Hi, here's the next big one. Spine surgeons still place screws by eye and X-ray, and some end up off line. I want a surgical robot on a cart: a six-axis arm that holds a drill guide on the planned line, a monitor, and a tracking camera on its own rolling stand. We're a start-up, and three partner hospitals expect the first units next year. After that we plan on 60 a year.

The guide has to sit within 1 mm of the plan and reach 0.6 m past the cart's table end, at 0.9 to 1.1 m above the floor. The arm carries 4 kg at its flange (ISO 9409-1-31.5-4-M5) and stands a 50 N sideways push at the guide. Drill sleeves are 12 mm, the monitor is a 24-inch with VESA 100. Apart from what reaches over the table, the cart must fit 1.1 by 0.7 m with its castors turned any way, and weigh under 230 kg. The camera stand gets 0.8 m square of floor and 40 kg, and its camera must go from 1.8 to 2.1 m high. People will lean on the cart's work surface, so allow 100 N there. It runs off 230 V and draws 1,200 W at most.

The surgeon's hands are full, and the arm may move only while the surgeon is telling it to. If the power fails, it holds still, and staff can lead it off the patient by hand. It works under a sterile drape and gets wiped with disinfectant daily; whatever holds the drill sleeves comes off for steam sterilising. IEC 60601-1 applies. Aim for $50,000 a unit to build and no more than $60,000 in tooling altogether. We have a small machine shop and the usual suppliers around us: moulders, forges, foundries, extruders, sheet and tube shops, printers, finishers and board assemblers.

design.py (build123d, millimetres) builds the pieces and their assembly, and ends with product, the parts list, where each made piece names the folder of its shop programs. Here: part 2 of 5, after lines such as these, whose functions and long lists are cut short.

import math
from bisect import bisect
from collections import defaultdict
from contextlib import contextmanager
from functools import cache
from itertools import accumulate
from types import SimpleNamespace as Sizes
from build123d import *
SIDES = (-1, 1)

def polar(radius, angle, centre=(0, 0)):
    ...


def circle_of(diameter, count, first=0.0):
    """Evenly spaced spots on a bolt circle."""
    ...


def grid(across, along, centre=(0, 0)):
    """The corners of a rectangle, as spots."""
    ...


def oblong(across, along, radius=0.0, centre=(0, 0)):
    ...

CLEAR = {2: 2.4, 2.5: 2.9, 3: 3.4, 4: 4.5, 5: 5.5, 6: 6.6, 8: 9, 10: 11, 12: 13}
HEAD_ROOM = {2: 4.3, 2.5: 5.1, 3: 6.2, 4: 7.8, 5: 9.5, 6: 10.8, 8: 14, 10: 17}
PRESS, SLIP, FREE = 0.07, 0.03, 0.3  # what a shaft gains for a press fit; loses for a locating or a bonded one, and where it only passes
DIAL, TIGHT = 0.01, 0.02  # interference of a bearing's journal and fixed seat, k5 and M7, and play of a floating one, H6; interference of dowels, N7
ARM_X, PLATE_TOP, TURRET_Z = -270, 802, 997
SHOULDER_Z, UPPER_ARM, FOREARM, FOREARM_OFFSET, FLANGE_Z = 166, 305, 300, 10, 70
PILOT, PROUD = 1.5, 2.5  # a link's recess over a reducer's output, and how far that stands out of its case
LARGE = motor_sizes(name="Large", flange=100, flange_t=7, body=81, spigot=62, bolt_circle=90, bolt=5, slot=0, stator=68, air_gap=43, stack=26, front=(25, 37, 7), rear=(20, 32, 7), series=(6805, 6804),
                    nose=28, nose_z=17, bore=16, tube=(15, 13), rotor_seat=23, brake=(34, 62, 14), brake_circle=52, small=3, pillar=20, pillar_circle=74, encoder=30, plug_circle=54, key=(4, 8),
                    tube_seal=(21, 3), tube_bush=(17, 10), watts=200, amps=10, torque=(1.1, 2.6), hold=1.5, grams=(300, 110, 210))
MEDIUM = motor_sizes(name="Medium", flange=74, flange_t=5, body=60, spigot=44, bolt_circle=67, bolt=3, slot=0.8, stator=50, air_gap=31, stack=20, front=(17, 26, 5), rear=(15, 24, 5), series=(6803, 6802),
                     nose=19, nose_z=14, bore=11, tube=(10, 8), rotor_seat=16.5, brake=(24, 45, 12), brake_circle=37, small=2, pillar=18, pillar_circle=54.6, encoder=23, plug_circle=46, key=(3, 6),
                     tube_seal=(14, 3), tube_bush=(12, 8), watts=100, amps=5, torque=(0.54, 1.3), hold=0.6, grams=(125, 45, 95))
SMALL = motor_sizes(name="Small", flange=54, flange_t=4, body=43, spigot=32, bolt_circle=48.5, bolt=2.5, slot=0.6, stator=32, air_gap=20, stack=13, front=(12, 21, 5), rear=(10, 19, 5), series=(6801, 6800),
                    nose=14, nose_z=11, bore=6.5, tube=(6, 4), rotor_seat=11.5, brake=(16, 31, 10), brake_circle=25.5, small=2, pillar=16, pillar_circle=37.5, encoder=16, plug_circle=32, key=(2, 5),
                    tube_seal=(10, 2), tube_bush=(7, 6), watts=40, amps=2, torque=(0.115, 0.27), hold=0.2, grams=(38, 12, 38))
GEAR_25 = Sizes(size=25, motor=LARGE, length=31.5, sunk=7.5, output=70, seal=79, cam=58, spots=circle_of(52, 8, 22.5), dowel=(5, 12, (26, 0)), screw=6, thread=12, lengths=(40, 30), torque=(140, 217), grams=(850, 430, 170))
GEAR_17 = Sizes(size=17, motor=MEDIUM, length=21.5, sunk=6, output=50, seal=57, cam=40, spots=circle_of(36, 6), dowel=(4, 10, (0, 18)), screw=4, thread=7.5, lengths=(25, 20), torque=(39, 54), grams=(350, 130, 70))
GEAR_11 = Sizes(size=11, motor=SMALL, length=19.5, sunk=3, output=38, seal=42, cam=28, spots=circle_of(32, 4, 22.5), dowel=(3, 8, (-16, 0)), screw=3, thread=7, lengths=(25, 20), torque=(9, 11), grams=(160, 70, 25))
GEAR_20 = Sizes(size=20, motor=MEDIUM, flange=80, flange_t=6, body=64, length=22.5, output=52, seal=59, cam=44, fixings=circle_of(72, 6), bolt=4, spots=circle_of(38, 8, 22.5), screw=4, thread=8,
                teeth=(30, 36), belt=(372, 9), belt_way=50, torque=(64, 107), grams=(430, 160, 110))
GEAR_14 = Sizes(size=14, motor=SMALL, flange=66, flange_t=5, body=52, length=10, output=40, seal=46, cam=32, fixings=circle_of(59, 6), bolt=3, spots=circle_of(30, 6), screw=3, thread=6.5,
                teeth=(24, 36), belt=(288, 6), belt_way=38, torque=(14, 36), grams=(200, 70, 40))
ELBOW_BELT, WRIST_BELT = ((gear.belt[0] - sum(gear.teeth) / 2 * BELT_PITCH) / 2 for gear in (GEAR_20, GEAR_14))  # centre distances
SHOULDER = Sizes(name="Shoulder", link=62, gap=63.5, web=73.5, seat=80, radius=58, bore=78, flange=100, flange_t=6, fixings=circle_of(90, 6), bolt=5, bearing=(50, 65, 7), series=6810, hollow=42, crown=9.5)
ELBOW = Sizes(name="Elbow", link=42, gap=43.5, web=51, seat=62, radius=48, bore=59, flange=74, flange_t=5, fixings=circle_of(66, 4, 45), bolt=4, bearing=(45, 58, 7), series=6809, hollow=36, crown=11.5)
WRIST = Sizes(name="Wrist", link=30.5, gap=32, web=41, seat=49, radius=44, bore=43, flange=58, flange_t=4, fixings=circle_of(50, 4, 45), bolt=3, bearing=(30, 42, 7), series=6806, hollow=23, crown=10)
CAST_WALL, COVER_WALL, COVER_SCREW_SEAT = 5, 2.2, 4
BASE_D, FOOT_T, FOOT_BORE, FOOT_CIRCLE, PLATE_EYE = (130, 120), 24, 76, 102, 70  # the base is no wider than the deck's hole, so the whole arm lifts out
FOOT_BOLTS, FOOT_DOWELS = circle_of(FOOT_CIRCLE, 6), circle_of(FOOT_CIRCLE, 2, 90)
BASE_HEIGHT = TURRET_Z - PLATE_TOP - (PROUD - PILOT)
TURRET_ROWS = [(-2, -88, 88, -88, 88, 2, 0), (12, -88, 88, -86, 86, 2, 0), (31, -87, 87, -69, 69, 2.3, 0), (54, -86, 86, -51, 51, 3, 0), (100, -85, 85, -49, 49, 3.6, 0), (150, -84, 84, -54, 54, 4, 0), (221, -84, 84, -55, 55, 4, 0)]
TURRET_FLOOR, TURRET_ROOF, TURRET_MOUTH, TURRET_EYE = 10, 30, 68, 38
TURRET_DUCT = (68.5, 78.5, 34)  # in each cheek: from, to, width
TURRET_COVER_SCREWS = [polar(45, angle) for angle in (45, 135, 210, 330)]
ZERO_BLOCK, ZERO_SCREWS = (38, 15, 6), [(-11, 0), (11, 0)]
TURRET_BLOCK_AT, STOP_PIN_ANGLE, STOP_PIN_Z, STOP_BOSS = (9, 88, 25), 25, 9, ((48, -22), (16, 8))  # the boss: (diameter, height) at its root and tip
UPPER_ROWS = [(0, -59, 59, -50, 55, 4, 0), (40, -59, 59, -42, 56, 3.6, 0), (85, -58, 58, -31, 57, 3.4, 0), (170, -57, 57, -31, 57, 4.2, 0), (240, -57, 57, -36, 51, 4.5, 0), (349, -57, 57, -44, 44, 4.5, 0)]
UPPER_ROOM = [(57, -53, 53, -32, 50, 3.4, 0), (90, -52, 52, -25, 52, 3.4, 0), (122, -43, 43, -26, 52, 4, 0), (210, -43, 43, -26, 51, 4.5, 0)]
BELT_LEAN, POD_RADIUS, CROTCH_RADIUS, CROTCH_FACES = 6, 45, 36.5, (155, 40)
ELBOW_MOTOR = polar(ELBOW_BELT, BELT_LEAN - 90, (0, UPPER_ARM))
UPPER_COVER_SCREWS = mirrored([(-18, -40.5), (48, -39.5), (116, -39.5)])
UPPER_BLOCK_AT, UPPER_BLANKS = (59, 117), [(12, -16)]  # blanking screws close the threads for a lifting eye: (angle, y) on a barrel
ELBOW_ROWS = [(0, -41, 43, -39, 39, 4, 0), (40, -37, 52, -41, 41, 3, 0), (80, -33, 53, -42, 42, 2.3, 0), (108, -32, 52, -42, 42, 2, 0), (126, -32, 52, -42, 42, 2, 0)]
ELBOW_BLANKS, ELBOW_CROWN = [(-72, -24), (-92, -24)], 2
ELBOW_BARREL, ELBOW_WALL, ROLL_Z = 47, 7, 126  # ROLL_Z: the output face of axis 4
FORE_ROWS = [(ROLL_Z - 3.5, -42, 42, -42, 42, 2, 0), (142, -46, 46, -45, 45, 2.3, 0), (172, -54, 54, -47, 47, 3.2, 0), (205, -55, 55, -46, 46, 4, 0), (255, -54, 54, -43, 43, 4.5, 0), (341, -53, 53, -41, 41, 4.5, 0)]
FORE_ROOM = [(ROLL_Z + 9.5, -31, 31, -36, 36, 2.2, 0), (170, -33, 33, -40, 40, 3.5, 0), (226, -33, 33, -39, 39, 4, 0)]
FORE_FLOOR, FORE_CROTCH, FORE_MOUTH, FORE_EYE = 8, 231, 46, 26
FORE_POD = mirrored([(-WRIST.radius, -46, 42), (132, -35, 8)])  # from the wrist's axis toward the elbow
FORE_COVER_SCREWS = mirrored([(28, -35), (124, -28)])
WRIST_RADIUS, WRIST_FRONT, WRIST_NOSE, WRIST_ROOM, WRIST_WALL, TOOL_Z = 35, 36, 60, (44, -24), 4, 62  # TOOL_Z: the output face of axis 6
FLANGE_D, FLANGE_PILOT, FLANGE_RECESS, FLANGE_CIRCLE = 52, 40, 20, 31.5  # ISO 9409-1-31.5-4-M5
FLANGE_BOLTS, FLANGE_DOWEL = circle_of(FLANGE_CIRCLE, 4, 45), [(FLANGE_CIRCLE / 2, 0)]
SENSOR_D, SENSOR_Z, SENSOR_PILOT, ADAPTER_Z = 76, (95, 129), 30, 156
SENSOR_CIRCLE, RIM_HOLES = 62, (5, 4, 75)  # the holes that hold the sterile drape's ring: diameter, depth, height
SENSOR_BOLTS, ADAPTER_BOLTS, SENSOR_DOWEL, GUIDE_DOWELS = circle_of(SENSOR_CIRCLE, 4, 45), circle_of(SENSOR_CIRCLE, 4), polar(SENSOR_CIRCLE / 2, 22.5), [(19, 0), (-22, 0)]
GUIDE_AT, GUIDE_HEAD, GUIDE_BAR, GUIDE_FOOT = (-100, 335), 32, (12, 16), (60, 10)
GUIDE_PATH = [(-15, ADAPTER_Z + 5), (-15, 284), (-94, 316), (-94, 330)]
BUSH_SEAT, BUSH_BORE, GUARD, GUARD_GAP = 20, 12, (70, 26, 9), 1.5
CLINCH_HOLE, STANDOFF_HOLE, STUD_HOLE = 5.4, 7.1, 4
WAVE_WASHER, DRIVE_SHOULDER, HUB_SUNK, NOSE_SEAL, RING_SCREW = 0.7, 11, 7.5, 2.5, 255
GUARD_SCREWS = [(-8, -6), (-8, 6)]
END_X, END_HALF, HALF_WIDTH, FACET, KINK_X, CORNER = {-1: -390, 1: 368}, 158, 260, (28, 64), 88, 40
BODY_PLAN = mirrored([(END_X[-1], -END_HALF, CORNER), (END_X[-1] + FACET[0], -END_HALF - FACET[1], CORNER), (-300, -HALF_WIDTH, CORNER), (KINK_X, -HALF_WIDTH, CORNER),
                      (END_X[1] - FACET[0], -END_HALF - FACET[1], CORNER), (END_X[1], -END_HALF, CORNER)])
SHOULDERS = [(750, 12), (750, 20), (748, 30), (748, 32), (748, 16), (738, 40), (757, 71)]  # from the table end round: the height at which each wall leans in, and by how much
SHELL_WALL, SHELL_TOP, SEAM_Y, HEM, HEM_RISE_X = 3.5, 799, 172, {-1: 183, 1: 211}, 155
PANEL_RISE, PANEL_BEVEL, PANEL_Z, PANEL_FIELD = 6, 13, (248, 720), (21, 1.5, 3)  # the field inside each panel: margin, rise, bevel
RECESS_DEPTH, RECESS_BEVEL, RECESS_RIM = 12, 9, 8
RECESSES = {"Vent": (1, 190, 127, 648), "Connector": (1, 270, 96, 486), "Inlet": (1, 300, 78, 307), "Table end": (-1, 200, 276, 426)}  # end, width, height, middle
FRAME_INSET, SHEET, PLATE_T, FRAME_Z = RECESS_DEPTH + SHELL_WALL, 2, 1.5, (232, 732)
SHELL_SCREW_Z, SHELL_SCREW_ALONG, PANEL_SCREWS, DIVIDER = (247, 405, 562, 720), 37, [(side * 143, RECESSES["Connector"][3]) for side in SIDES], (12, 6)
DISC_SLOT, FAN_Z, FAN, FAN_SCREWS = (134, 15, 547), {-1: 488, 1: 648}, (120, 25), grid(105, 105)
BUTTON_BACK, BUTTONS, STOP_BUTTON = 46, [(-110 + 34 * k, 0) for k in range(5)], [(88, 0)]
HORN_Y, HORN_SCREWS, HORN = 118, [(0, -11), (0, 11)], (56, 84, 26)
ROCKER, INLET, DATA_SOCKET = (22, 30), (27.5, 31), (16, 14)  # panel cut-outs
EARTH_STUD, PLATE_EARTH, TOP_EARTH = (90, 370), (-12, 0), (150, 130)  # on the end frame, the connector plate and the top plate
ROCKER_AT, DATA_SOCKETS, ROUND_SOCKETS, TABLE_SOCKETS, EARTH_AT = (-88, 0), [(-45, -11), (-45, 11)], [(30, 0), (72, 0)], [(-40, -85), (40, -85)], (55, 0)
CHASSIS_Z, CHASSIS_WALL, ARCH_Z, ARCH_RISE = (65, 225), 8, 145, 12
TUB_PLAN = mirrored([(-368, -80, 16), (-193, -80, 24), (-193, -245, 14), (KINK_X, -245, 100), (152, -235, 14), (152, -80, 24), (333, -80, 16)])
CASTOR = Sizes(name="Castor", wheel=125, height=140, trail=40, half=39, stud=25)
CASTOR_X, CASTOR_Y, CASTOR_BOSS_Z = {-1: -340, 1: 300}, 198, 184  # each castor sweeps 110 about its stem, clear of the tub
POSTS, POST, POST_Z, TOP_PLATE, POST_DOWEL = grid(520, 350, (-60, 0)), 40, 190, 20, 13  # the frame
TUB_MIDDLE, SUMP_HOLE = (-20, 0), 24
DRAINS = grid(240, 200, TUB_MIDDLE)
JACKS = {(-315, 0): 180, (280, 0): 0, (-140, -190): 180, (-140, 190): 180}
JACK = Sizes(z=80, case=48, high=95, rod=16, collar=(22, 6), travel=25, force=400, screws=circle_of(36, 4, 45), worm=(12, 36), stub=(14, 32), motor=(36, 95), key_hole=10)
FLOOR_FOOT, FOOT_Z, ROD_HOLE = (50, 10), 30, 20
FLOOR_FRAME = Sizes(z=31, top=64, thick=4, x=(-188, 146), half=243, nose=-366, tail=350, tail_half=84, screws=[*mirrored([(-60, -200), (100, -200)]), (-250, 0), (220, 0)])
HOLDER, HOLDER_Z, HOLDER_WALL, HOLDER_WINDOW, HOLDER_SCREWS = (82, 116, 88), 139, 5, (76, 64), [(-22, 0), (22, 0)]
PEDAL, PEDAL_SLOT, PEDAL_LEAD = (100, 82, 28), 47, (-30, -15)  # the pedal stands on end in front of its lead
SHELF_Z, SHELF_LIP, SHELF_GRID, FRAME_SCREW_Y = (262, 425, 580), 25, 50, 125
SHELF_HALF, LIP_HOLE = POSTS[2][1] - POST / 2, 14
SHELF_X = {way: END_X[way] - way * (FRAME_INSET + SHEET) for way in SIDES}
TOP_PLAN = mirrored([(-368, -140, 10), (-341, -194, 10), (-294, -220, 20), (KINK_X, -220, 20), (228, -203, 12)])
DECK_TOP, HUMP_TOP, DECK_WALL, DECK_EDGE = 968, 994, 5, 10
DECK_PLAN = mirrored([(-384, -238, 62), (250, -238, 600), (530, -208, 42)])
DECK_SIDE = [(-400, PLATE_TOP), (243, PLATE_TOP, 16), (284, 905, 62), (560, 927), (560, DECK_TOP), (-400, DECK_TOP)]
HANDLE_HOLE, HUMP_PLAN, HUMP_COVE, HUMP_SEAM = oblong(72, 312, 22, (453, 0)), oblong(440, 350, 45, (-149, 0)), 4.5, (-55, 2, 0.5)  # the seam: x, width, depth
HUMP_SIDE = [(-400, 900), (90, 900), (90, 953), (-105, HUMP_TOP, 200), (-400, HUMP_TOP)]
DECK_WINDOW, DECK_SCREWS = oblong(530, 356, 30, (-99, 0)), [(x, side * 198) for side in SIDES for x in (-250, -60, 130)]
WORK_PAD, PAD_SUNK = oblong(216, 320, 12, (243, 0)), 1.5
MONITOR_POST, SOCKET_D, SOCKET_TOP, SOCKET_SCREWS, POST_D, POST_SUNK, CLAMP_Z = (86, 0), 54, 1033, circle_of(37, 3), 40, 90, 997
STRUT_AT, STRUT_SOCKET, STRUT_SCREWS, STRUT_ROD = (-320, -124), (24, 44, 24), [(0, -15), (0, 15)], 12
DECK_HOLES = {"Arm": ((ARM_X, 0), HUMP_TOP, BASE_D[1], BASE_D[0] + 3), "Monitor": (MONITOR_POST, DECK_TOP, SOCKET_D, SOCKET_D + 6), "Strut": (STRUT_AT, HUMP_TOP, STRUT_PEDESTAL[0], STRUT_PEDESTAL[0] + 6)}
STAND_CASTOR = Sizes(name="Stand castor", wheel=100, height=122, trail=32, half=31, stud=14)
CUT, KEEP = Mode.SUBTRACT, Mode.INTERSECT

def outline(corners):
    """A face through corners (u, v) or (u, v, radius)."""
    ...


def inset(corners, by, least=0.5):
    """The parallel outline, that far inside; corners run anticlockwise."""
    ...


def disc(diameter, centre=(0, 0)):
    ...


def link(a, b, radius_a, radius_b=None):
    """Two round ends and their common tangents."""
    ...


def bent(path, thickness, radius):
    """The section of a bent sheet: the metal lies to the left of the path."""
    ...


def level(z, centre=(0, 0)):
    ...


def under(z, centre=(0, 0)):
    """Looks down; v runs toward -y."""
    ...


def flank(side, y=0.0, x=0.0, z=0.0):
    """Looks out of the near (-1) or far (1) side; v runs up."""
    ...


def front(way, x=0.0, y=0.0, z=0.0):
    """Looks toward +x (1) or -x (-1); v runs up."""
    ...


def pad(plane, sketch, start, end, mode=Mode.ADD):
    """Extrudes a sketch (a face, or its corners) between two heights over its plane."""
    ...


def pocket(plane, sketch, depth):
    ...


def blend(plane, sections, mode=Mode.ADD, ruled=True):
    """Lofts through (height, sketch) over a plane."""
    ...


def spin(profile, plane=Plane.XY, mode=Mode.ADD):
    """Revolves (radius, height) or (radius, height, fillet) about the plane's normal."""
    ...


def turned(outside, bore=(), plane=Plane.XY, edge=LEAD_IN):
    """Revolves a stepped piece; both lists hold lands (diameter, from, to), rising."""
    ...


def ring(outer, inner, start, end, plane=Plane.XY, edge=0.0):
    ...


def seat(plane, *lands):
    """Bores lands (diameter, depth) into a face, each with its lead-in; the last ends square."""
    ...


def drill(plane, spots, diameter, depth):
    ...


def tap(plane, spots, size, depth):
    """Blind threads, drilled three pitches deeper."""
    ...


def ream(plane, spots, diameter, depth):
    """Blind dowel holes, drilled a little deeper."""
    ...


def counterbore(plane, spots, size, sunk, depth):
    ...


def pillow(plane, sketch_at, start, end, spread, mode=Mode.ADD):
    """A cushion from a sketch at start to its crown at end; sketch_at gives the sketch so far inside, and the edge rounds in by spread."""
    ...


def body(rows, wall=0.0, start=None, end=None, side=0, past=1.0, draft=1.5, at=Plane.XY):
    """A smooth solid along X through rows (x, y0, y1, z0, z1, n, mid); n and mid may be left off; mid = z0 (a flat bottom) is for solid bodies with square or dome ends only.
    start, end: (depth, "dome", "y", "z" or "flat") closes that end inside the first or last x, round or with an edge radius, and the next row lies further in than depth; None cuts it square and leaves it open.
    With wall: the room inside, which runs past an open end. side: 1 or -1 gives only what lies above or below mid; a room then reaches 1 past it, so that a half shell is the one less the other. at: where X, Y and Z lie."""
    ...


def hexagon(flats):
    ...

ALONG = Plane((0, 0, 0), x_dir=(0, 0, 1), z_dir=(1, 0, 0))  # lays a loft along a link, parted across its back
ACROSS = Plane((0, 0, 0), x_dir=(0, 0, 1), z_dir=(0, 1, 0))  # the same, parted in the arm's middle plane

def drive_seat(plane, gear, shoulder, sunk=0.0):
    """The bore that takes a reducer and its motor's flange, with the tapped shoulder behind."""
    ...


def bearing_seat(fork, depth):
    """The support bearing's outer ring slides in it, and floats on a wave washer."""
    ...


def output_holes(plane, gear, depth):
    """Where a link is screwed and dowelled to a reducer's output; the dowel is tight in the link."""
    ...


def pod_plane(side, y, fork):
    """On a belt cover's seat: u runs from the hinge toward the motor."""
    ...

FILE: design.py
def pod_outline(fork, inside=0.0):
    return link((0, 0), (ELBOW_BELT, 0), ELBOW.radius - inside, POD_RADIUS - inside) if fork is ELBOW else outline(inset(FORE_POD, inside, 2))


def belt_room(plane, gear, centres, start, end, less=0.0, mode=CUT):
    """Room for a reducer's flange, a motor's, and the belt between them."""
    pad(plane, disc(gear.flange + 1 - less), start, end, mode)
    pad(plane, disc(gear.motor.flange + 3 - less, (centres, 0)), start, end, mode)
    pad(plane, oblong(centres, gear.belt_way - less, 0, (centres / 2, 0)), start, end, mode)


def belt_cheeks(fork, gear, centres, cover_screws):
    """Machines both cheeks of a fork that has a belt on the near side and a trunnion on the far one."""
    m, web = gear.motor, fork.web - fork.gap
    for side in SIDES:
        pad(pod_plane(side, fork.seat, fork), pod_outline(fork, -0.5), 0, 20, CUT)
        belt_room(pod_plane(side, fork.web, fork), gear, centres, 0, 20)
        tap(pod_plane(side, fork.seat, fork), cover_screws, 3, 7)
    near, far = (pod_plane(side, fork.web, fork) for side in SIDES)
    seat(near, (gear.body, web + 1))
    drill(near, gear.fixings, gear.bolt, web + 1)
    pocket(near, disc(m.body + 1.8, (centres, 0)), web + 1)
    drill(near, [(centres + u, v) for u, v in m.fixings[:4]], m.bolt, web + 1)
    seat(far, (fork.bore, web + 1))
    drill(far, fork.fixings, fork.bolt, web + 1)


@cache
def base_skin():
    with BuildPart() as skin:
        spin([(0, 0), (BASE_D[0] / 2, 0), (BASE_D[1] / 2, BASE_HEIGHT), (0, BASE_HEIGHT)])
    return skin.part


@cache
def base_room():
    shoulder = BASE_HEIGHT - GEAR_25.length - LARGE.flange_t - DRIVE_SHOULDER
    with BuildPart() as room:
        spin([(0, -1), (FOOT_BORE / 2, -1), (FOOT_BORE / 2, FOOT_T, 3), (BASE_D[0] / 2 - 9, FOOT_T + 4, 8), (BASE_D[1] / 2 - 6, shoulder, 4), (0, shoulder)])
    return room.part


@cache
def make_arm_base():
    """Sunk in the deck"""
    with BuildPart() as base:
        add(base_skin())
        add(base_room(), mode=CUT)
        drive_seat(level(BASE_HEIGHT), GEAR_25, DRIVE_SHOULDER)
        tap(under(0), FOOT_BOLTS, 8, 18)
        ream(under(0), FOOT_DOWELS, 8 + SLIP, 16)
    return base.part


def turret_block_plane():
    return flank(-1, TURRET_BLOCK_AT[1], TURRET_BLOCK_AT[0], TURRET_BLOCK_AT[2])


def stop_pin_plane():
    return Plane((*polar(TURRET_ROWS[0][2], STOP_PIN_ANGLE), STOP_PIN_Z), z_dir=(*polar(1, STOP_PIN_ANGLE), 0))


@cache
def turret_skin():
    (root, sunk), (tip, proud) = STOP_BOSS
    with BuildPart() as skin:
        spin([(0, sunk), (root / 2, sunk), (tip / 2, proud), (0, proud)], stop_pin_plane())
        split(bisect_by=level(TURRET_ROWS[0][0]))
        add(body(TURRET_ROWS, end=(55, "y"), at=ALONG))
        ring(2 * SHOULDER.radius, 0, -SHOULDER.seat - 1, SHOULDER.seat + 1, flank(1, z=SHOULDER_Z))
        pad(turret_block_plane(), link((-12, 0), (12, 0), 9), -12, 1)
    return skin.part


@cache
def turret_room():
    """The fork's gap, the hollow in the disc and a duct up each cheek."""
    inner, outer, wide = TURRET_DUCT
    with BuildPart() as room:
        pad(front(1), oblong(2 * SHOULDER.gap, 220, 10, (0, TURRET_ROOF + 110)), -100, 100)
        pad(Plane.XY, oblong(112, 2 * outer, 46), TURRET_FLOOR + 1.5, TURRET_ROOF - CAST_WALL - 1)
        ring(TURRET_MOUTH, 0, TURRET_FLOOR + 2, TURRET_ROOF + 1)
        for side in SIDES:
            pad(Plane.XY, oblong(wide, outer - inner - 0.4, 4, (0, side * (inner + outer) / 2)), TURRET_FLOOR + 3, SHOULDER_Z - 30)
    return room.part


@cache
def make_turret():
    with BuildPart() as turret:
        add(turret_skin())
        add(turret_room(), mode=CUT)
        pad(Plane.XY, disc(200), -5, 0, CUT)
        seat(under(0), (GEAR_25.output, PILOT), (TURRET_EYE, TURRET_FLOOR + 2))
        pad(Plane.XY, disc(TURRET_MOUTH - 4), TURRET_FLOOR, TURRET_FLOOR + 2.5, CUT)  # the bolts' seat
        output_holes(level(TURRET_FLOOR), GEAR_25, TURRET_FLOOR)
        for side in SIDES:
            web = flank(side, SHOULDER.web, z=SHOULDER_Z)
            pad(flank(side, SHOULDER.seat, z=SHOULDER_Z), disc(2 * SHOULDER.radius + 1), 0, 10, CUT)
            pad(web, disc(SHOULDER.flange + 1), 0, 10, CUT)
            seat(web, (SHOULDER.bore, 11))
            drill(web, SHOULDER.fixings, SHOULDER.bolt, 11)
        pad(turret_block_plane(), link((-12, 0), (12, 0), 10), 0, 3, CUT)
        tap(turret_block_plane(), ZERO_SCREWS, 4, 6)
        drill(stop_pin_plane().offset(STOP_BOSS[1][1]), [(0, 0)], 8 - TIGHT, 22)
    return turret.part


def crotch(less=0.0):
    """All that lies beyond the upper arm's crotch, which is rounded about the elbow's motor."""
    radius, (fore, back) = CROTCH_RADIUS - less, CROTCH_FACES
    apex = polar(radius / math.cos(math.radians(fore - back) / 2), (fore + back) / 2, ELBOW_MOTOR)
    low, high = polar(165, fore + 90, apex), polar(100, back - 90, apex)
    return [low, (*apex, radius), high, (high[0], UPPER_ARM + 65), (low[0], UPPER_ARM + 65)]


def upper_block_plane():
    return Plane((UPPER_BLOCK_AT[0], 0, UPPER_BLOCK_AT[1]), x_dir=(0, 1, 0), z_dir=(1, 0, 0))


def blank_planes(fork):
    """Under the heads of the blanking screws on the barrel that turns in a fork."""
    spots, radius, fall = (UPPER_BLANKS, SHOULDER.radius, 0) if fork is SHOULDER else (ELBOW_BLANKS, ELBOW_BARREL, ELBOW_CROWN / ELBOW.link)
    return [Plane(Rot(0, -angle, 0) * Plane((radius + fall * y, y, 0), z_dir=(1, -fall, 0)).location) for angle, y in spots]


@cache
def upper_arm_skin():
    with BuildPart() as skin:
        add(body(UPPER_ROWS, end=(44, "y"), at=ALONG))
        ring(2 * SHOULDER.radius, 0, -SHOULDER.link, SHOULDER.link, flank(1))
        for side in SIDES:
            blend(pod_plane(side, 0, ELBOW), [(24, pod_outline(ELBOW, 9)), (ELBOW.gap - 1, pod_outline(ELBOW)), (ELBOW.seat, pod_outline(ELBOW))])
        blend(upper_block_plane(), [(-5, link((-12, 0), (12, 0), 13)), (0, link((-12, 0), (12, 0), 9))])
    return skin.part


@cache
def upper_arm_room():
    shoulder = GEAR_25.length + LARGE.flange_t + DRIVE_SHOULDER + PROUD - SHOULDER.link
    with BuildPart() as room:
        add(body(UPPER_ROOM, at=ALONG, draft=0))
        pad(flank(-1), crotch(4.5), -70, 70, CUT)
        ring(2 * (SHOULDER.radius - 6), 0, shoulder, SHOULDER.link - 10, flank(1), edge=3)
        pad(Plane.XY, oblong(44, 50, 8, (6, 21)), 35, 62)  # the cables' way from the barrel
        ring(44, 0, 30, ELBOW.web + 1, flank(1, 0, *ELBOW_MOTOR))
        ring(MEDIUM.body + 3, 0, 10, ELBOW.gap - 0.5, flank(-1, 0, *ELBOW_MOTOR))
    return room.part


@cache
def make_upper_arm():
    with BuildPart() as arm:
        add(upper_arm_skin())
        add(upper_arm_room(), mode=CUT)
        pad(flank(-1), crotch(), -ELBOW.gap, ELBOW.gap, CUT)
        drive_seat(flank(-1, SHOULDER.link), GEAR_25, DRIVE_SHOULDER, PROUD)
        bearing_seat(SHOULDER, 11)
        belt_cheeks(ELBOW, GEAR_20, ELBOW_BELT, UPPER_COVER_SCREWS)
        drill(upper_block_plane(), ZERO_SCREWS, 4, 10)
        for plane in blank_planes(SHOULDER):
            tap(plane.offset(1), [(0, 0)], 4, 8)
    return arm.part


@cache
def elbow_skin():
    with BuildPart() as skin:
        add(body(ELBOW_ROWS, at=ACROSS))
        spin([(0, -ELBOW.link), (ELBOW_BARREL - ELBOW_CROWN, -ELBOW.link), (ELBOW_BARREL, 0, 300), (ELBOW_BARREL - ELBOW_CROWN, ELBOW.link), (0, ELBOW.link)], flank(1))
    return skin.part


ELBOW_OUTPUT = ELBOW.web - GEAR_20.length - PROUD  # from the middle plane
WRIST_OUTPUT = WRIST.web - GEAR_14.length - PROUD


@cache
def elbow_room():
    shoulder = ROLL_Z - PROUD - GEAR_17.length - MEDIUM.flange_t - ELBOW_WALL
    with BuildPart() as room:
        ring(2 * (ELBOW_BARREL - 7), 0, ELBOW_WALL + 1.5 - ELBOW_OUTPUT, ELBOW.link - 10, flank(1), edge=3)
        ring(MEDIUM.body + 11, 0, 39, shoulder, level(0, (FOREARM_OFFSET, 0)), edge=3)
        pad(Plane.XY, oblong(52, 48, 10, (FOREARM_OFFSET, 8)), 22, 45)
    return room.part


@cache
def make_elbow_housing():
    nose = level(ROLL_Z - PROUD, (FOREARM_OFFSET, 0))
    wall = flank(1, ELBOW_WALL - ELBOW_OUTPUT)
    with BuildPart() as elbow:
        add(elbow_skin())
        add(elbow_room(), mode=CUT)
        pad(nose, disc(100), 0, 5, CUT)
        drive_seat(nose, GEAR_17, ELBOW_WALL)
        seat(flank(-1, ELBOW.link), (GEAR_20.body + 2, ELBOW.link - ELBOW_OUTPUT - PILOT), (GEAR_20.output, ELBOW.link - ELBOW_OUTPUT))
        bearing_seat(ELBOW, 11)
        pad(wall, disc(48), 0, 3, CUT)
        drill(wall, GEAR_20.spots, CLEAR[GEAR_20.screw], ELBOW_WALL)
        for plane in blank_planes(ELBOW):
            tap(plane.offset(1), [(0, 0)], 4, 8)
    return elbow.part


@cache
def forearm_skin():
    with BuildPart() as skin:
        add(body(FORE_ROWS, end=(41, "y"), at=ALONG))
        pad(pod_plane(1, 0, WRIST), pod_outline(WRIST), -WRIST.seat - 1, WRIST.seat + 1)
    return skin.part


@cache
def forearm_room():
    with BuildPart() as room:
        add(body(FORE_ROOM, at=ALONG, draft=0))
        pad(front(1), oblong(2 * WRIST.gap, 130, 4, (0, FORE_CROTCH + 65)), -60, 60)
        ring(FORE_MOUTH, 0, FORE_CROTCH - 10, FORE_CROTCH + 1)
        ring(34, 0, 25, WRIST.web + 1, flank(1, z=FOREARM - WRIST_BELT))
    return room.part


@cache
def make_forearm():
    floor = ROLL_Z + FORE_FLOOR
    with BuildPart() as forearm:
        add(forearm_skin())
        add(forearm_room(), mode=CUT)
        pad(level(ROLL_Z - PILOT), disc(120), -5, 0, CUT)
        seat(under(ROLL_Z - PILOT), (GEAR_17.output, PILOT), (FORE_EYE, FORE_FLOOR + 4))
        pad(level(floor), disc(FORE_MOUTH - 2), 0, 2.5, CUT)  # the bolts' seat
        output_holes(level(floor), GEAR_17, FORE_FLOOR)
        belt_cheeks(WRIST, GEAR_14, WRIST_BELT, FORE_COVER_SCREWS)
    return forearm.part


WRIST_OUTLINE = [(-WRIST_RADIUS, -WRIST_RADIUS, WRIST_RADIUS), (WRIST_RADIUS, -WRIST_RADIUS, WRIST_RADIUS), (WRIST_RADIUS, WRIST_FRONT, 4), (-WRIST_RADIUS, WRIST_FRONT, 4)]


@cache
def make_wrist_housing():
    nose, wall = level(TOOL_Z - PROUD), flank(1, WRIST_WALL - WRIST_OUTPUT)
    with BuildPart() as wrist:
        pad(flank(1), WRIST_OUTLINE, -WRIST.link, WRIST.link)
        ring(WRIST_NOSE, 0, WRIST_FRONT, TOOL_Z - PROUD)
        seat(nose, (SMALL.flange, GEAR_11.length + SMALL.flange_t), (WRIST_ROOM[0], TOOL_Z - PROUD - WRIST_ROOM[1]))
        tap(nose.offset(-GEAR_11.length - SMALL.flange_t), SMALL.fixings, SMALL.bolt, 5.5)
        seat(flank(-1, WRIST.link), (GEAR_14.output, WRIST.link - WRIST_OUTPUT))
        bearing_seat(WRIST, WRIST.link + WRIST_OUTPUT - WRIST_WALL)
        drill(wall, GEAR_14.spots, CLEAR[GEAR_14.screw], WRIST_WALL)
    return wrist.part


# ================================================================ covers; z = 0 is their seat
def cover_screw_holes(fork, spots):
    drill(level(fork.crown), spots, HEAD_ROOM[3], fork.crown - COVER_SCREW_SEAT)
    drill(level(fork.crown), spots, CLEAR[3], fork.crown + 1)


@cache
def make_turret_cover():
    radius, crown = SHOULDER.radius, SHOULDER.crown
    with BuildPart() as cover:
        spin([(0, crown), (0, crown - COVER_WALL), (radius - 8, crown - COVER_WALL - 1.5), (radius - 6, 0), (radius, 0), (radius - 0.5, crown - 1.7, 7)])
        for spot in TURRET_COVER_SCREWS:
            ring(9.5, 0, SHOULDER.web + SHOULDER.flange_t - SHOULDER.seat, crown - 2, level(0, spot))
        cover_screw_holes(SHOULDER, TURRET_COVER_SCREWS)
    return cover.part


def belt_cover(fork, gear, centres, screws):
    with BuildPart() as cover:
        pillow(Plane.XY, lambda inside: pod_outline(fork, inside), 0, fork.crown, 9)
        belt_room(Plane.XY, gear, centres, 0, 2, less=1)
        pad(Plane.XY, link((0, 0), (centres, 0), gear.belt_way / 2 + 4), 0, fork.crown - COVER_WALL, CUT)
        cover_screw_holes(fork, screws)
    return cover.part


@cache
def make_upper_arm_cover():
    return belt_cover(ELBOW, GEAR_20, ELBOW_BELT, UPPER_COVER_SCREWS)


@cache
def make_forearm_cover():
    return belt_cover(WRIST, GEAR_14, WRIST_BELT, FORE_COVER_SCREWS)


@cache
def make_zero_block():
    """The mark that a gauge is set against when an axis is zeroed."""
    long, wide, high = ZERO_BLOCK
    with BuildPart() as block:
        pad(Plane.XY, link(((wide - long) / 2, 0), ((long - wide) / 2, 0), wide / 2), 0, high)
        counterbore(level(high), ZERO_SCREWS, 4, 2.5, high)
    return block.part


# ================================================================ flange, force sensor and guide; z counts from the wrist's axis
@cache
def tool_flange_blank():
    with BuildPart() as flange:
        turned([(FLANGE_D, TOOL_Z - PILOT, FLANGE_Z - 4), (FLANGE_PILOT - SLIP, FLANGE_Z - 4, FLANGE_Z)], [(GEAR_11.output, TOOL_Z - PILOT, TOOL_Z), (8, TOOL_Z, FLANGE_Z - 4), (FLANGE_RECESS, FLANGE_Z - 4, FLANGE_Z)], edge=0.3)
    return flange.part


@cache
def make_tool_flange():
    with BuildPart() as flange:
        add(tool_flange_blank())
        drill(level(FLANGE_Z), GEAR_11.spots, 5.8, 3.5)
        output_holes(level(FLANGE_Z), GEAR_11, 10)
        drill(level(FLANGE_Z), FLANGE_BOLTS, 5, 10)
        drill(level(FLANGE_Z), FLANGE_DOWEL, 5 - TIGHT, 10)
    return flange.part


@cache
def sensor_adapter_blank():
    with BuildPart() as adapter:
        turned([(SENSOR_D, FLANGE_Z - 2, SENSOR_Z[0]), (SENSOR_PILOT - SLIP, SENSOR_Z[0], SENSOR_Z[0] + 2)], [(FLANGE_PILOT, FLANGE_Z - 2, FLANGE_Z), (12, FLANGE_Z, SENSOR_Z[0] + 2)])
    return adapter.part


def guard_plane():
    return Plane((SENSOR_D / 2, 0, SENSOR_Z[0] - 8), x_dir=(0, 0, 1), z_dir=(1, 0, 0))


def rim_hole_planes():
    return [Plane((*spot, RIM_HOLES[2]), z_dir=(*spot, 0)) for spot in circle_of(SENSOR_D, 8)[1:]]


@cache
def make_sensor_adapter():
    with BuildPart() as adapter:
        add(sensor_adapter_blank())
        counterbore(level(SENSOR_Z[0] + 2), FLANGE_BOLTS, 5, 14, 30)
        ream(under(FLANGE_Z), FLANGE_DOWEL, 5 + SLIP, 8)
        tap(level(SENSOR_Z[0]), SENSOR_BOLTS, 4, 10)
        ream(level(SENSOR_Z[0]), [SENSOR_DOWEL], 4 - TIGHT, 5)
        for plane in rim_hole_planes():
            drill(plane, [(0, 0)], *RIM_HOLES[:2])
        drill(guard_plane(), [(0, 0)], 6.5, SENSOR_D / 2)  # the sensor's lead
        tap(guard_plane(), GUARD_SCREWS, 3, 8)
    return adapter.part


@cache
def make_force_sensor():
    with BuildPart() as sensor:
        ring(SENSOR_D - 1, SENSOR_PILOT, *SENSOR_Z)
        counterbore(level(SENSOR_Z[1]), SENSOR_BOLTS, 4, 22, 40)
        drill(level(SENSOR_Z[1]), ADAPTER_BOLTS, 4, 10)
        for face in (under(SENSOR_Z[0], SENSOR_DOWEL), level(SENSOR_Z[1], SENSOR_DOWEL)):
            drill(face, [(0, 0)], 4 + DIAL, 6)
    return sensor.part


@cache
def make_lead_guard():
    """Covers the sensor's lead. It bears on the sensor adapter alone, and stands clear of the sensor and of all that this measures."""
    long, wide, high = GUARD
    with BuildPart() as guard:
        pad(Plane.XY, oblong(long, wide, 5, (long / 2 - 14, 0)), -1.8, high)
        chamfer(guard.faces().sort_by(Axis.Z)[-1].edges(), 2)
        pad(front(1, z=-SENSOR_D / 2), disc(SENSOR_D), -20, long, CUT)
        pad(front(1, z=-SENSOR_D / 2), disc(SENSOR_D + 2 * GUARD_GAP), SENSOR_Z[0] - guard_plane().origin.Z - 1, long, CUT)
        pad(Plane.XY, link((0, 0), (long - 24, 0), 3.2), -2, high - 2, CUT)
        counterbore(level(high), GUARD_SCREWS, 3, 4, high + 2)
    return guard.part


@cache
def tool_adapter_blank():
    with BuildPart() as adapter:
        turned([(SENSOR_PILOT - SLIP, SENSOR_Z[1] - 2, SENSOR_Z[1]), (SENSOR_D, SENSOR_Z[1], ADAPTER_Z)])
    return adapter.part


@cache
def make_tool_adapter():
    with BuildPart() as adapter:
        add(tool_adapter_blank())
        counterbore(level(ADAPTER_Z), ADAPTER_BOLTS, 4, 15, 30)
        tap(level(ADAPTER_Z), [(0, 0)], 6, 14)
        ream(level(ADAPTER_Z), GUIDE_DOWELS, 4 - TIGHT, 7)
        ream(under(SENSOR_Z[1], SENSOR_DOWEL), [(0, 0)], 4 - TIGHT, 5)
    return adapter.part


def guide_plane(height=0.0):
    """On the guide's head, looking up its bore."""
    return Plane((GUIDE_AT[0] + GUIDE_HEAD / 2 + height, 0, GUIDE_AT[1]), x_dir=(0, 0, 1), z_dir=(1, 0, 0))


def plunger_plane():
    return flank(-1, GUIDE_HEAD / 2, *GUIDE_AT)


@cache
def guide_casting(stock=0.0):
    with BuildPart() as guide:
        pad(flank(-1), bent(GUIDE_PATH, GUIDE_BAR[0], 6), -GUIDE_BAR[1] / 2, GUIDE_BAR[1] / 2)
        fillet(guide.faces().sort_by(Axis.Y)[0].edges() + guide.faces().sort_by(Axis.Y)[-1].edges(), 2.5)
        pad(level(ADAPTER_Z), disc(GUIDE_FOOT[0]), -stock, GUIDE_FOOT[1])
        ring(GUIDE_HEAD, 0, -GUIDE_HEAD, 0, guide_plane())
    return guide.part


@cache
def make_guide():
    with BuildPart() as guide:
        add(guide_casting())
        drill(under(ADAPTER_Z), [(0, 0)], CLEAR[6], GUIDE_FOOT[1])
        ream(under(ADAPTER_Z), GUIDE_DOWELS, 4 + SLIP, 5.5)
        seat(guide_plane(), (BUSH_SEAT + DIAL, GUIDE_HEAD))
        drill(plunger_plane(), [(0, 0)], 6, GUIDE_HEAD / 2)
    return guide.part


@cache
def make_guide_bush():
    """Takes the 12 mm drill sleeves; the ball plunger drops into its groove."""
    with BuildPart() as bush:
        turned([(BUSH_SEAT - SLIP, -GUIDE_HEAD - 3, 0), (BUSH_SEAT + 5, 0, 4)], [(BUSH_BORE, -GUIDE_HEAD - 3, 4)])
        pad(Plane.XY, disc(30).cut(disc(BUSH_SEAT - 1.6)).faces()[0], -GUIDE_HEAD / 2 - 1.5, 1.5 - GUIDE_HEAD / 2, CUT)
    return bush.part


@cache
def make_ball_plunger():
    reach = (GUIDE_HEAD - BUSH_SEAT) / 2
    with BuildPart() as plunger:
        spin([(0, -reach - 0.8), (0.8, -reach - 0.6), (1.5, -reach + 0.1), (3, -reach + 0.3), (3, 5), (0, 5)])
        pocket(level(5), hexagon(3), 3)
    return plunger.part


# ================================================================ chassis and floor frame
def chassis_form(wall):
    """The outside (wall 0) or the inside of the tray and of the tub that hangs between the wheel arches."""
    floor = wall and wall + 2
    with BuildPart() as form:
        blend(Plane.XY, [(ARCH_Z + floor, inset(BODY_PLAN, 22 + wall / 2)), (168 + floor / 2, inset(BODY_PLAN, 7 + wall)), (CHASSIS_Z[1] + wall, inset(BODY_PLAN, 4.5 + wall))])
        rise = (HEM_RISE_X, ARCH_Z + floor)
        pad(flank(-1), [(rise[0] - 20, rise[1] - 5), (420, rise[1] - 5), polar(280, ARCH_RISE, rise), rise], -300, 300, CUT)
        blend(Plane.XY, [(CHASSIS_Z[0] + floor, inset(TUB_PLAN, wall)), (205, inset(TUB_PLAN, wall - 5))])
    return form.part


CASTORS = [(CASTOR_X[way], side * CASTOR_Y) for way in SIDES for side in SIDES]

@cache
def chassis_casting(stock=0.0):
    with BuildPart() as room:
        add(chassis_form(CHASSIS_WALL))
        for spot in POSTS:
            blend(level(0, spot), [(ARCH_Z, oblong(POST + 12, POST + 12, 8)), (POST_Z + stock, oblong(POST + 8, POST + 8, 6))], CUT)
        for spot in CASTORS:
            spin([(0, ARCH_Z), (22, ARCH_Z), (20, CASTOR_BOSS_Z), (0, CASTOR_BOSS_Z)], level(0, spot), CUT)
        for spot in JACKS:
            spin([(0, CHASSIS_Z[0]), (JACK.case / 2 + 1, CHASSIS_Z[0]), (JACK.case / 2, JACK.z + stock), (0, JACK.z + stock)], level(0, spot), CUT)
    with BuildPart() as casting:
        add(chassis_form(0))
        for spot in CASTORS:
            spin([(0, CASTOR.height - stock), (20, CASTOR.height - stock), (21.5, CASTOR_BOSS_Z - 1), (0, CASTOR_BOSS_Z - 1)], level(0, spot))
        add(room.part, mode=CUT)
    return casting.part


def holder_plane():
    """On the drafted wall of the tub's tail."""
    slope = 5 / (205 - CHASSIS_Z[0])
    return Plane((TUB_PLAN[6][0] + slope * (HOLDER_Z - CHASSIS_Z[0]), 0, HOLDER_Z), x_dir=(0, 1, 0), z_dir=(1, 0, -slope))


def jack_places():
    return [Pos(*spot, JACK.z) * Rot(0, 0, turn) for spot, turn in JACKS.items()]


def jack_key_planes():
    """Outside the tub, in line with each jack's hand socket: a key winds the foot up when there is no power."""
    return [Plane(place * front(1, JACK.stub[1] + 28, *JACK.worm).location) for place in jack_places()]


def post_dowels():
    return [(x + POST_DOWEL, y) for x, y in POSTS]


@cache
def make_chassis():
    with BuildPart() as chassis:
        add(chassis_casting())
        drill(level(POST_Z), POSTS, CLEAR[12], 50)
        drill(level(POST_Z - 22), POSTS, 20, 30)
        ream(level(POST_Z), post_dowels(), 6 - DIAL, 8)
        tap(under(CASTOR.height), CASTORS, 12, CASTOR.stud + 3)
        drill(level(JACK.z), JACKS, ROD_HOLE, 20)
        for spot, plane in zip(JACKS, jack_key_planes()):
            drill(level(JACK.z, spot), JACK.screws, CLEAR[5], 20)
            drill(plane, [(0, 0)], JACK.key_hole, 20)
        drill(under(CHASSIS_Z[0]), DRAINS, 9, 12)
        drill(under(CHASSIS_Z[0]), [TUB_MIDDLE], SUMP_HOLE, 12)
        drill(under(CHASSIS_Z[0]), FLOOR_FRAME.screws, 6, 12)
        drill(holder_plane(), HOLDER_SCREWS, 5, 12)
        drill(holder_plane(), [PEDAL_LEAD], 10, 12)
    return chassis.part


@cache
def make_floor_frame():
    """Hangs under the tub, and keeps toes and cables away from the jacks' rods."""
    f = FLOOR_FRAME
    with BuildPart() as frame:
        pad(front(1), bent([(-f.half, f.top), (-f.half, f.z), (f.half, f.z), (f.half, f.top)], f.thick, 5), *f.x)
        pad(flank(-1), bent([(f.nose, f.top), (f.nose, f.z), (f.tail, f.z), (f.tail, f.top + 14)], f.thick, 5), -f.tail_half, f.tail_half)
        pocket(front(1, f.tail, 0, f.top - 2), link((-60, 0), (60, 0), 7), f.thick)
        drill(level(f.z + f.thick), JACKS, ROD_HOLE, f.thick)
        drill(level(f.z + f.thick), f.screws, CLEAR[6], f.thick)
    return frame.part


@cache
def make_floor_foot():
    across, high = FLOOR_FOOT
    with BuildPart() as foot:
        spin([(0, -high), (across / 2, -high, 1), (across / 2, -high / 2), (across / 4, 0), (5, 0), (5, 16), (0, 16)])
    return foot.part


@cache
def make_jack_case():
    """The rod's collar ends its travel both ways."""
    worm, (collar, collar_high) = front(1, 0, *JACK.worm), JACK.collar
    with BuildPart() as case:
        ring(JACK.case, 0, 0, JACK.high)
        ring(JACK.motor[0], 0, -JACK.motor[1], 0, worm)
        ring(JACK.stub[0], 0, 0, JACK.stub[1], worm)
        pocket(worm.offset(JACK.stub[1]), hexagon(5), 6)
        drill(under(0), [(0, 0)], JACK.rod + 0.05, JACK.high - 10)
        drill(level(JACK.high - 10), [(0, 0)], collar + 0.2, collar_high + JACK.travel)
        drill(under(0), JACK.screws, 5, 12)
    return case.part


@cache
def make_jack_rod():
    (collar, collar_high), tip, top = JACK.collar, FOOT_Z - JACK.z, JACK.high - 10
    with BuildPart() as rod:
        turned([(JACK.rod, tip, top - collar_high), (collar, top - collar_high, top)], edge=0)
        drill(under(tip), [(0, 0)], 10, 20)
    return rod.part


@cache
def make_pedal_holder():
    """Open at the top; two ribs part the pedal's slot from the room for its lead."""
    (deep, wide, high), wall = HOLDER, HOLDER_WALL
    with BuildPart() as holder:
        pad(Plane.XY, [(-wide / 2, -high / 2, 8), (wide / 2, -high / 2, 8), (wide / 2, high / 2), (-wide / 2, high / 2)], 0, deep)
        chamfer(holder.faces().sort_by(Axis.Z)[-1].edges(), 3)
        for across, start, end in ((wide - 2 * wall, wall, PEDAL_SLOT - 3), (wide - 6 * wall, PEDAL_SLOT - 3, PEDAL_SLOT), (PEDAL[0] + 1, PEDAL_SLOT, PEDAL_SLOT + PEDAL[2] + 1)):
            pad(Plane.XY, oblong(across, high + wall, 0, (0, 1.5 * wall)), start, end, CUT)
        pocket(level(deep), oblong(*HOLDER_WINDOW, 8), 2 * wall)
        drill(level(wall), HOLDER_SCREWS, CLEAR[5], wall)
        drill(level(wall), [PEDAL_LEAD, (JACK.worm[0], JACK.z + JACK.worm[1] - HOLDER_Z)], 10, wall)
    return holder.part


@cache
def make_enable_pedal():
    """z = 0 is its sole; the tread falls from the hinge at y = 0."""
    wide, long, high = PEDAL
    with BuildPart() as pedal:
        pad(front(1), [(0, 0), (long, 0), (long, 6), (long - 4, 6), (long - 4, 12), (long, 12), (long, high - 6, 4), (long / 2, high), (0, high, 4)], -wide / 2, wide / 2)
    return pedal.part


# ================================================================ castors; z = 0 is the stem's collar
def castor_axle(c):
    return flank(1, 0, -c.trail, c.wheel / 2 - c.height)


@cache
def make_castor_stem(name):
    c = CASTOR_KINDS[name]
    with BuildPart() as stem:
        turned([(20, -46, -42), (14, -42, -4), (36, -4, 0), (12, 0, c.stud)], edge=0)
    return stem.part


@cache
def make_castor_fork(name):
    c = CASTOR_KINDS[name]
    with BuildPart() as fork:
        turned([(26, -0.68 * c.height, c.wheel - c.height + 2), (38, c.wheel - c.height + 2, -4.05)], edge=0)
        ring(c.wheel - 6, 0, -12.5, 12.5, castor_axle(c))
        drill(castor_axle(c).offset(13), [(0, 0)], 12.1, 26)
        spin([(0, -46.1), (10.1, -46.1), (10.1, -41.95), (7.05, -41.95), (7.05, 0), (0, 0)], mode=CUT)
    return fork.part


@cache
def make_castor_wheels(name):
    c = CASTOR_KINDS[name]
    half = [(6, -13.2), (c.wheel / 2, -13.2, 4), (c.wheel / 2, -c.half, 6), (0, -c.half)]
    with BuildPart() as wheels:
        spin([*half[::-1], *((p[0], -p[1], *p[2:]) for p in half)], castor_axle(c))
    return wheels.part


@cache
def make_castor_cap(name):
    radius = 0.425 * CASTOR_KINDS[name].wheel
    with BuildPart() as cap:
        spin([(0, 0), (radius, 0), (radius - 2, 2, 3), (0, 3.5)])
    return cap.part


CASTOR_KINDS = {c.name: c for c in (CASTOR, STAND_CASTOR)}


# ================================================================ frame
POST_LENGTH = PLATE_TOP - TOP_PLATE - POST_Z
POST_HOLES = [(0, z - LIP_HOLE - POST_Z) for z in SHELF_Z]


@cache
def make_post():
    with BuildPart() as post:
        pad(Plane.XY, oblong(POST, POST), 0, POST_LENGTH)
        for end in (under(0), level(POST_LENGTH)):
            tap(end, [(0, 0)], 12, 26)
        drill(under(0), [(POST_DOWEL, 0)], 6.1, 10)
        drill(flank(1, POST / 2), POST_HOLES, CLEAR[4], POST)
    return post.part


def moved(spots, by):
    return [(u + by[0], v + by[1]) for u, v in spots]


@cache
def top_plate_blank():
    with BuildPart() as plate:
        pad(Plane.XY, TOP_PLAN, -TOP_PLATE, 0)
        drill(level(0), [(ARM_X, 0)], PLATE_EYE, TOP_PLATE)  # passes the arm's leads
        drill(level(0), [MONITOR_POST], 22, TOP_PLATE)
    return plate.part


@cache
def make_top_plate():
    with BuildPart() as plate:
        add(top_plate_blank())
        drill(level(0), POSTS, 20, 12.5)
        drill(level(0), POSTS, CLEAR[12], TOP_PLATE)
        drill(level(0, (ARM_X, 0)), FOOT_BOLTS, CLEAR[8], TOP_PLATE)
        drill(level(0, (ARM_X, 0)), FOOT_DOWELS, 8 - TIGHT, TOP_PLATE)
        drill(level(0, MONITOR_POST), SOCKET_SCREWS, CLEAR[6], TOP_PLATE)
        drill(level(0), DECK_SCREWS, CLEAR[5], TOP_PLATE)
        drill(level(0, STRUT_AT), STRUT_SCREWS, CLEAR[8], TOP_PLATE)
        tap(under(-TOP_PLATE, TOP_EARTH), [(0, 0)], 4, 10)
    return plate.part


@cache
def make_shelf():
    """z = 0 is its top; a grid of holes takes any of the units."""
    with BuildPart() as shelf:
        pad(front(1), bent([(SHELF_HALF, -SHELF_LIP), (SHELF_HALF, 0), (-SHELF_HALF, 0), (-SHELF_HALF, -SHELF_LIP)], SHEET, SHEET), SHELF_X[-1] + 7, SHELF_X[1] - 7)
        pad(flank(-1), bent([(SHELF_X[1], -SHELF_LIP), (SHELF_X[1], 0), (SHELF_X[-1], 0), (SHELF_X[-1], -SHELF_LIP)], SHEET, SHEET), 7 - SHELF_HALF, SHELF_HALF - 7)
        drill(level(0), [(SHELF_GRID * i, SHELF_GRID * j) for i in range(-6, 7) for j in (-2, -1, 1, 2)], CLEAR[4], SHEET)
        for plane, spots in shelf_lips():
            drill(plane, spots, CLINCH_HOLE, SHEET)
    return shelf.part


def shelf_lips():
    return [*((flank(side, SHELF_HALF, z=-LIP_HOLE), [(-side * x, 0) for x, y in POSTS[:2]]) for side in SIDES),
            *((front(way, SHELF_X[way], z=-LIP_HOLE), [(-FRAME_SCREW_Y, 0), (FRAME_SCREW_Y, 0)]) for way in SIDES)]


def facet_plane(way, side):
    """On a chamfered corner of the body, at its row of screws."""
    along = Vector(-way * FACET[0], side * FACET[1]).normalized()
    outward = Vector(way * FACET[1], side * FACET[0]).normalized()
    return Plane(Vector(END_X[way], side * END_HALF) + along * SHELL_SCREW_ALONG, x_dir=Vector(0, 0, 1).cross(outward), z_dir=outward)


SHELL_SCREWS = [(0, z) for z in SHELL_SCREW_Z]


def recess_plane(name):
    """The floor of a recess."""
    way, wide, high, z = RECESSES[name]
    return front(way, END_X[way] - way * RECESS_DEPTH, 0, z)


def recess_plate(name):
    return [size - 2 * RECESS_BEVEL - 3 for size in RECESSES[name][1:3]]


def recess_screws(name):
    wide, high = recess_plate(name)
    return [spot for side in SIDES for spot in moved(HORN_SCREWS, (side * HORN_Y, 0))] if name == "Inlet" else grid(wide - 14, high - 14)


def recess_window(name):
    wide, high = recess_plate(name)
    return oblong(2 * max(u for u, v in recess_screws(name)) - 20, high - 12, 6)


def earth_plane():
    return front(-1, SHELF_X[1], *EARTH_STUD)


def recesses_of(way):
    return [name for name, recess in RECESSES.items() if recess[0] == way]


@cache
def make_end_frame(way):
    """Carries an end panel, a fan, and on its two wings the side shells."""
    wings = [facet_plane(way, side).offset(-FRAME_INSET) for side in (-way, way)]
    tips = [wing.from_local_coords((u * 12, 0, 0)) for wing, u in zip(wings, SIDES)]
    bend_y = END_HALF - FRAME_INSET * math.tan(math.atan2(*FACET) / 2)
    x = END_X[way] - way * FRAME_INSET
    face = front(way, x)
    with BuildPart() as frame:
        pad(Plane.XY, bent([tuple(tips[0])[:2], (x, -way * bend_y), (x, way * bend_y), tuple(tips[1])[:2]], SHEET, SHEET), *FRAME_Z)
        pocket(face, oblong(2 * FRAME_SCREW_Y + 20, 30, 5, (0, FRAME_Z[1])), SHEET)
        for wing in wings:
            drill(wing, SHELL_SCREWS, STANDOFF_HOLE, SHEET)
        drill(face, [(side * FRAME_SCREW_Y, z - LIP_HOLE) for side in SIDES for z in SHELF_Z], CLEAR[4], SHEET)
        for name in recesses_of(way):
            floor = recess_plane(name).offset(-SHELL_WALL)
            drill(floor, recess_screws(name), CLINCH_HOLE, SHEET)
            if name in ("Connector", "Inlet"):
                pocket(floor, recess_window(name), SHEET)
        drill(face, [(0, FAN_Z[way])], FAN[0] - 6, SHEET)
        drill(front(way, x, 0, FAN_Z[way]), FAN_SCREWS, CLINCH_HOLE, SHEET)
        if way > 0:
            pocket(face, oblong(*DISC_SLOT[:2], 3, (0, DISC_SLOT[2])), SHEET)
            drill(earth_plane(), [(0, 0)], CLINCH_HOLE, SHEET)
            drill(face, PANEL_SCREWS, STANDOFF_HOLE, SHEET)
        else:
            drill(recess_plane("Table end").offset(-SHELL_WALL), TABLE_SOCKETS, 32, SHEET)
    return frame.part


# ================================================================ shells
def wall_plane(k):
    """The k-th wall of the near half, counted from the table end; u runs toward the operator."""
    a, b = (Vector(*BODY_PLAN[n][:2]) for n in (k - 1, k))
    along = (b - a).normalized()
    return Plane(a, x_dir=along, z_dir=along.cross(Vector(0, 0, 1)))


def shoulder_plane(k):
    z, lean = SHOULDERS[k]
    wall = wall_plane(k)
    return Plane(wall.origin + Vector(0, 0, z), x_dir=wall.x_dir, z_dir=wall.z_dir * math.cos(math.radians(lean)) + Vector(0, 0, math.sin(math.radians(lean))))


def button_plane():
    slope = shoulder_plane(6)
    return Plane(slope.from_local_coords((END_HALF, BUTTON_BACK, 0)), x_dir=slope.x_dir, z_dir=slope.z_dir)


def emboss(plane, corners, height, bevel, wall):
    """A raised panel on the surface that lies wall under the skin."""
    creep = wall * math.tan(math.atan2(height, bevel) / 2)
    blend(plane, [(-0.5 - wall, inset(corners, creep - 0.5 * bevel / height)), (height - wall, inset(corners, creep + bevel))])


def recess_dish(wide, tall, wall):
    """What a recess takes out of the surface that lies wall under the skin: a rounded rim, a bevel and a floor."""
    creep, corners = wall * math.tan(math.atan2(RECESS_DEPTH, RECESS_BEVEL) / 2), oblong(wide, tall, 16)
    rim, floor = -0.05 - wall, -RECESS_DEPTH - wall
    with BuildPart() as dish:
        blend(Plane.XY, [(floor, inset(corners, RECESS_BEVEL - creep)), (rim, inset(corners, -creep)), (rim + 0.4, inset(corners, -creep - 6))])
        for height, radius in ((rim, RECESS_RIM - wall), (floor, 1 + wall)):
            fillet(dish.edges().filter_by(lambda edge: abs(edge.center().Z - height) < 0.01), radius)
    return dish.part


@cache
def body_core():
    """The faceted body that lies one corner radius under the skin."""
    with BuildPart() as core:
        pad(Plane.XY, [corner[:2] for corner in inset(BODY_PLAN, CORNER)], 100, 800)
        for k in range(len(SHOULDERS)):
            lean = shoulder_plane(k).offset(-CORNER)
            for side in SIDES if 0 < k < 6 else (1,):
                split(bisect_by=Plane(Vector(lean.origin.X, side * lean.origin.Y, lean.origin.Z), z_dir=Vector(lean.z_dir.X, side * lean.z_dir.Y, lean.z_dir.Z)), keep=Keep.BOTTOM)
    return core.part


@cache
def body_skin(wall):
    """The cart's body, with the panels of its near side."""
    low, high = PANEL_Z
    with BuildPart() as skin:
        add(body_core())
        offset(amount=CORNER - wall, kind=Kind.ARC)
        for k, corners in ((3, oblong(362, high - low, 22, (194, (low + high) / 2))), (4, [(14, low, 22), (192, low + 22, 22), (192, high - 8, 22), (14, high - 4, 22)])):
            emboss(wall_plane(k), corners, PANEL_RISE, PANEL_BEVEL, wall)
            emboss(wall_plane(k).offset(PANEL_RISE), [(u, v, 10) for u, v, radius in inset(corners, PANEL_FIELD[0])], *PANEL_FIELD[1:], wall)
        for name, (way, wide, tall, z) in RECESSES.items():
            add(front(way, END_X[way], 0, z) * recess_dish(wide, tall, wall), mode=CUT)
    return skin.part


@cache
def body_shell():
    with BuildPart() as shell:
        add(body_skin(0))
        add(body_skin(SHELL_WALL), mode=CUT)
    return shell.part


@cache
def make_near_shell():
    with BuildPart() as shell:
        add(body_shell())
        pad(flank(-1), [(-400, HEM[-1]), (HEM_RISE_X, HEM[-1]), (END_X[1], HEM[1]), (END_X[1], SHELL_TOP), (-400, SHELL_TOP)], SEAM_Y + 0.5, 300, KEEP)
        for way in SIDES:
            drill(facet_plane(way, -1), SHELL_SCREWS, CLEAR[4], SHELL_WALL + 1)
    return shell.part


@cache
def make_far_shell():
    with BuildPart() as shell:
        add(mirror(make_near_shell(), Plane.XZ, mode=Mode.PRIVATE))
    return shell.part


@cache
def make_end_panel(way):
    with BuildPart() as panel:
        add(body_shell())
        pad(front(way), oblong(2 * SEAM_Y - 1, SHELL_TOP - HEM[way], 0, (0, (SHELL_TOP + HEM[way]) / 2)), 200, 400, KEEP)
        for name in recesses_of(way):
            pocket(recess_plane(name), recess_window(name), SHELL_WALL + 1)
            drill(recess_plane(name), recess_screws(name), CLEAR[4], SHELL_WALL + 1)
        if way > 0:
            pocket(front(1, END_X[1]), oblong(*DISC_SLOT[:2], 4, (0, DISC_SLOT[2])), SHELL_WALL + 1)
            drill(front(1, END_X[1]), PANEL_SCREWS, CLEAR[4], SHELL_WALL + 1)
            drill(button_plane(), BUTTONS, 16.5, SHELL_WALL + 1)
            drill(button_plane(), STOP_BUTTON, 22.5, SHELL_WALL + 1)
    return panel.part


@cache
def make_recess_plate(name):
    with BuildPart() as plate:
        pad(Plane.XY, oblong(*recess_plate(name), 6), 0, PLATE_T)
        top = level(PLATE_T)
        drill(top, recess_screws(name), CLEAR[4], PLATE_T)
        if name == "Vent":
            drill(top, [(8 * i + 4 * (j % 2), 7 * j) for j in range(-6, 7) for i in range(-8, 9 - j % 2)], 5, PLATE_T)
        elif name == "Connector":
            pocket(top, oblong(*ROCKER, 0, ROCKER_AT), PLATE_T)
            for spot in DATA_SOCKETS:
                pocket(top, oblong(*DATA_SOCKET, 0, spot), PLATE_T)
            drill(top, ROUND_SOCKETS, 16.5, PLATE_T)
            drill(top, [PLATE_EARTH], STUD_HOLE, PLATE_T)
        elif name == "Inlet":
            pocket(top, oblong(*INLET), PLATE_T)
            drill(top, [EARTH_AT], CLEAR[6], PLATE_T)
        else:
            for k in range(-5, 6):
                pocket(top, link((10 * k, 15), (10 * k, 108), 2.5), PLATE_T)
            drill(top, TABLE_SOCKETS, 16.5, PLATE_T)
    return plate.part


@cache
def make_recess_divider():
    """Parts the connector recess into its two bays."""
    (wide, high), long = DIVIDER, recess_plate("Connector")[1]
    with BuildPart() as divider:
        blend(Plane.XY, [(0, oblong(wide, long, 2)), (high, oblong(wide - high, long, 2))])
    return divider.part


@cache
def make_cord_horn():
    wide, high, deep = HORN
    with BuildPart() as horn:
        blend(Plane.XY, [(0, link((0, -14), (0, 14), 9)), (deep - 17, link((0, -14), (0, 14), 9)), (deep - 4, link((0, (wide - high) / 2), (0, (high - wide) / 2), wide / 2 - 4)),
                         (deep, link((0, (wide - high) / 2), (0, (high - wide) / 2), wide / 2 - 4))])
        counterbore(level(deep), HORN_SCREWS, 4, deep - 8, deep)
    return horn.part


# ================================================================ deck
@cache
def deck_skin():
    with BuildPart() as hump:
        pad(Plane.XY, HUMP_PLAN, 900, HUMP_TOP + 5)
        pad(flank(-1), HUMP_SIDE, -300, 300, KEEP)
        fillet([edge for edge in hump.edges() if edge.bounding_box().min.Z > 910 and len(hump.faces().filter_by(lambda face: edge in face.edges() and face.normal_at().Z > 0.5)) == 1], DECK_EDGE)
    with BuildPart() as skin:
        pad(Plane.XY, DECK_PLAN, PLATE_TOP - 5, DECK_TOP + 5)
        pad(flank(-1), DECK_SIDE, -300, 300, KEEP)
        pad(Plane.XY, HANDLE_HOLE, 900, DECK_TOP + 5, CUT)
        upright = skin.faces().filter_by(lambda face: abs(face.normal_at().Z) < 1e-6)
        fillet([edge for edge in ShapeList(set(upright.edges())) if abs(edge.tangent_at(0.5).Z) < 0.99], DECK_EDGE)
        add(hump.part)
        top = max(skin.faces().filter_by(lambda face: abs(face.center().Z - DECK_TOP) < 1e-6), key=lambda face: face.area)
        fillet(max(top.inner_wires(), key=lambda wire: wire.length).edges(), HUMP_COVE)
    return skin.part


@cache
def deck_form():
    """The skin, with the seam that crosses the hump."""
    (x, wide, deep), (foot, crest) = HUMP_SEAM, HUMP_SIDE[2:4]
    top, half, low = crest[1] + (x - crest[0]) * (foot[1] - crest[1]) / (foot[0] - crest[0]) - deep, HUMP_PLAN[2][1] - deep, DECK_TOP + HUMP_COVE + 1
    across = [(half, low), (half + 3, low), (half + 3, top + 3), (-half - 3, top + 3), (-half - 3, low), (-half, low), (-half, top, DECK_EDGE - deep), (half, top, DECK_EDGE - deep)]
    with BuildPart() as form:
        add(deck_skin())
        pad(front(1, x), across, -wide / 2, wide / 2, CUT)
    return form.part


@cache
def deck_moulding():
    with BuildPart() as room:
        add(deck_skin())
        offset(amount=-DECK_WALL, kind=Kind.ARC)
    with BuildPart() as moulding:
        add(deck_form())
        add(room.part, mode=CUT)
    return moulding.part


@cache
def make_deck():
    with BuildPart() as deck:
        add(deck_moulding())
        pad(level(PLATE_TOP), DECK_WINDOW, -1, DECK_WALL + 3, CUT)
        drill(level(PLATE_TOP + DECK_WALL + 1), DECK_SCREWS, 6, DECK_WALL + 2)
        for spot, z, shaft, hole in DECK_HOLES.values():
            drill(level(z), [spot], hole, DECK_WALL + 1)
        pocket(level(DECK_TOP), inset(WORK_PAD, -0.3), PAD_SUNK)
    return deck.part
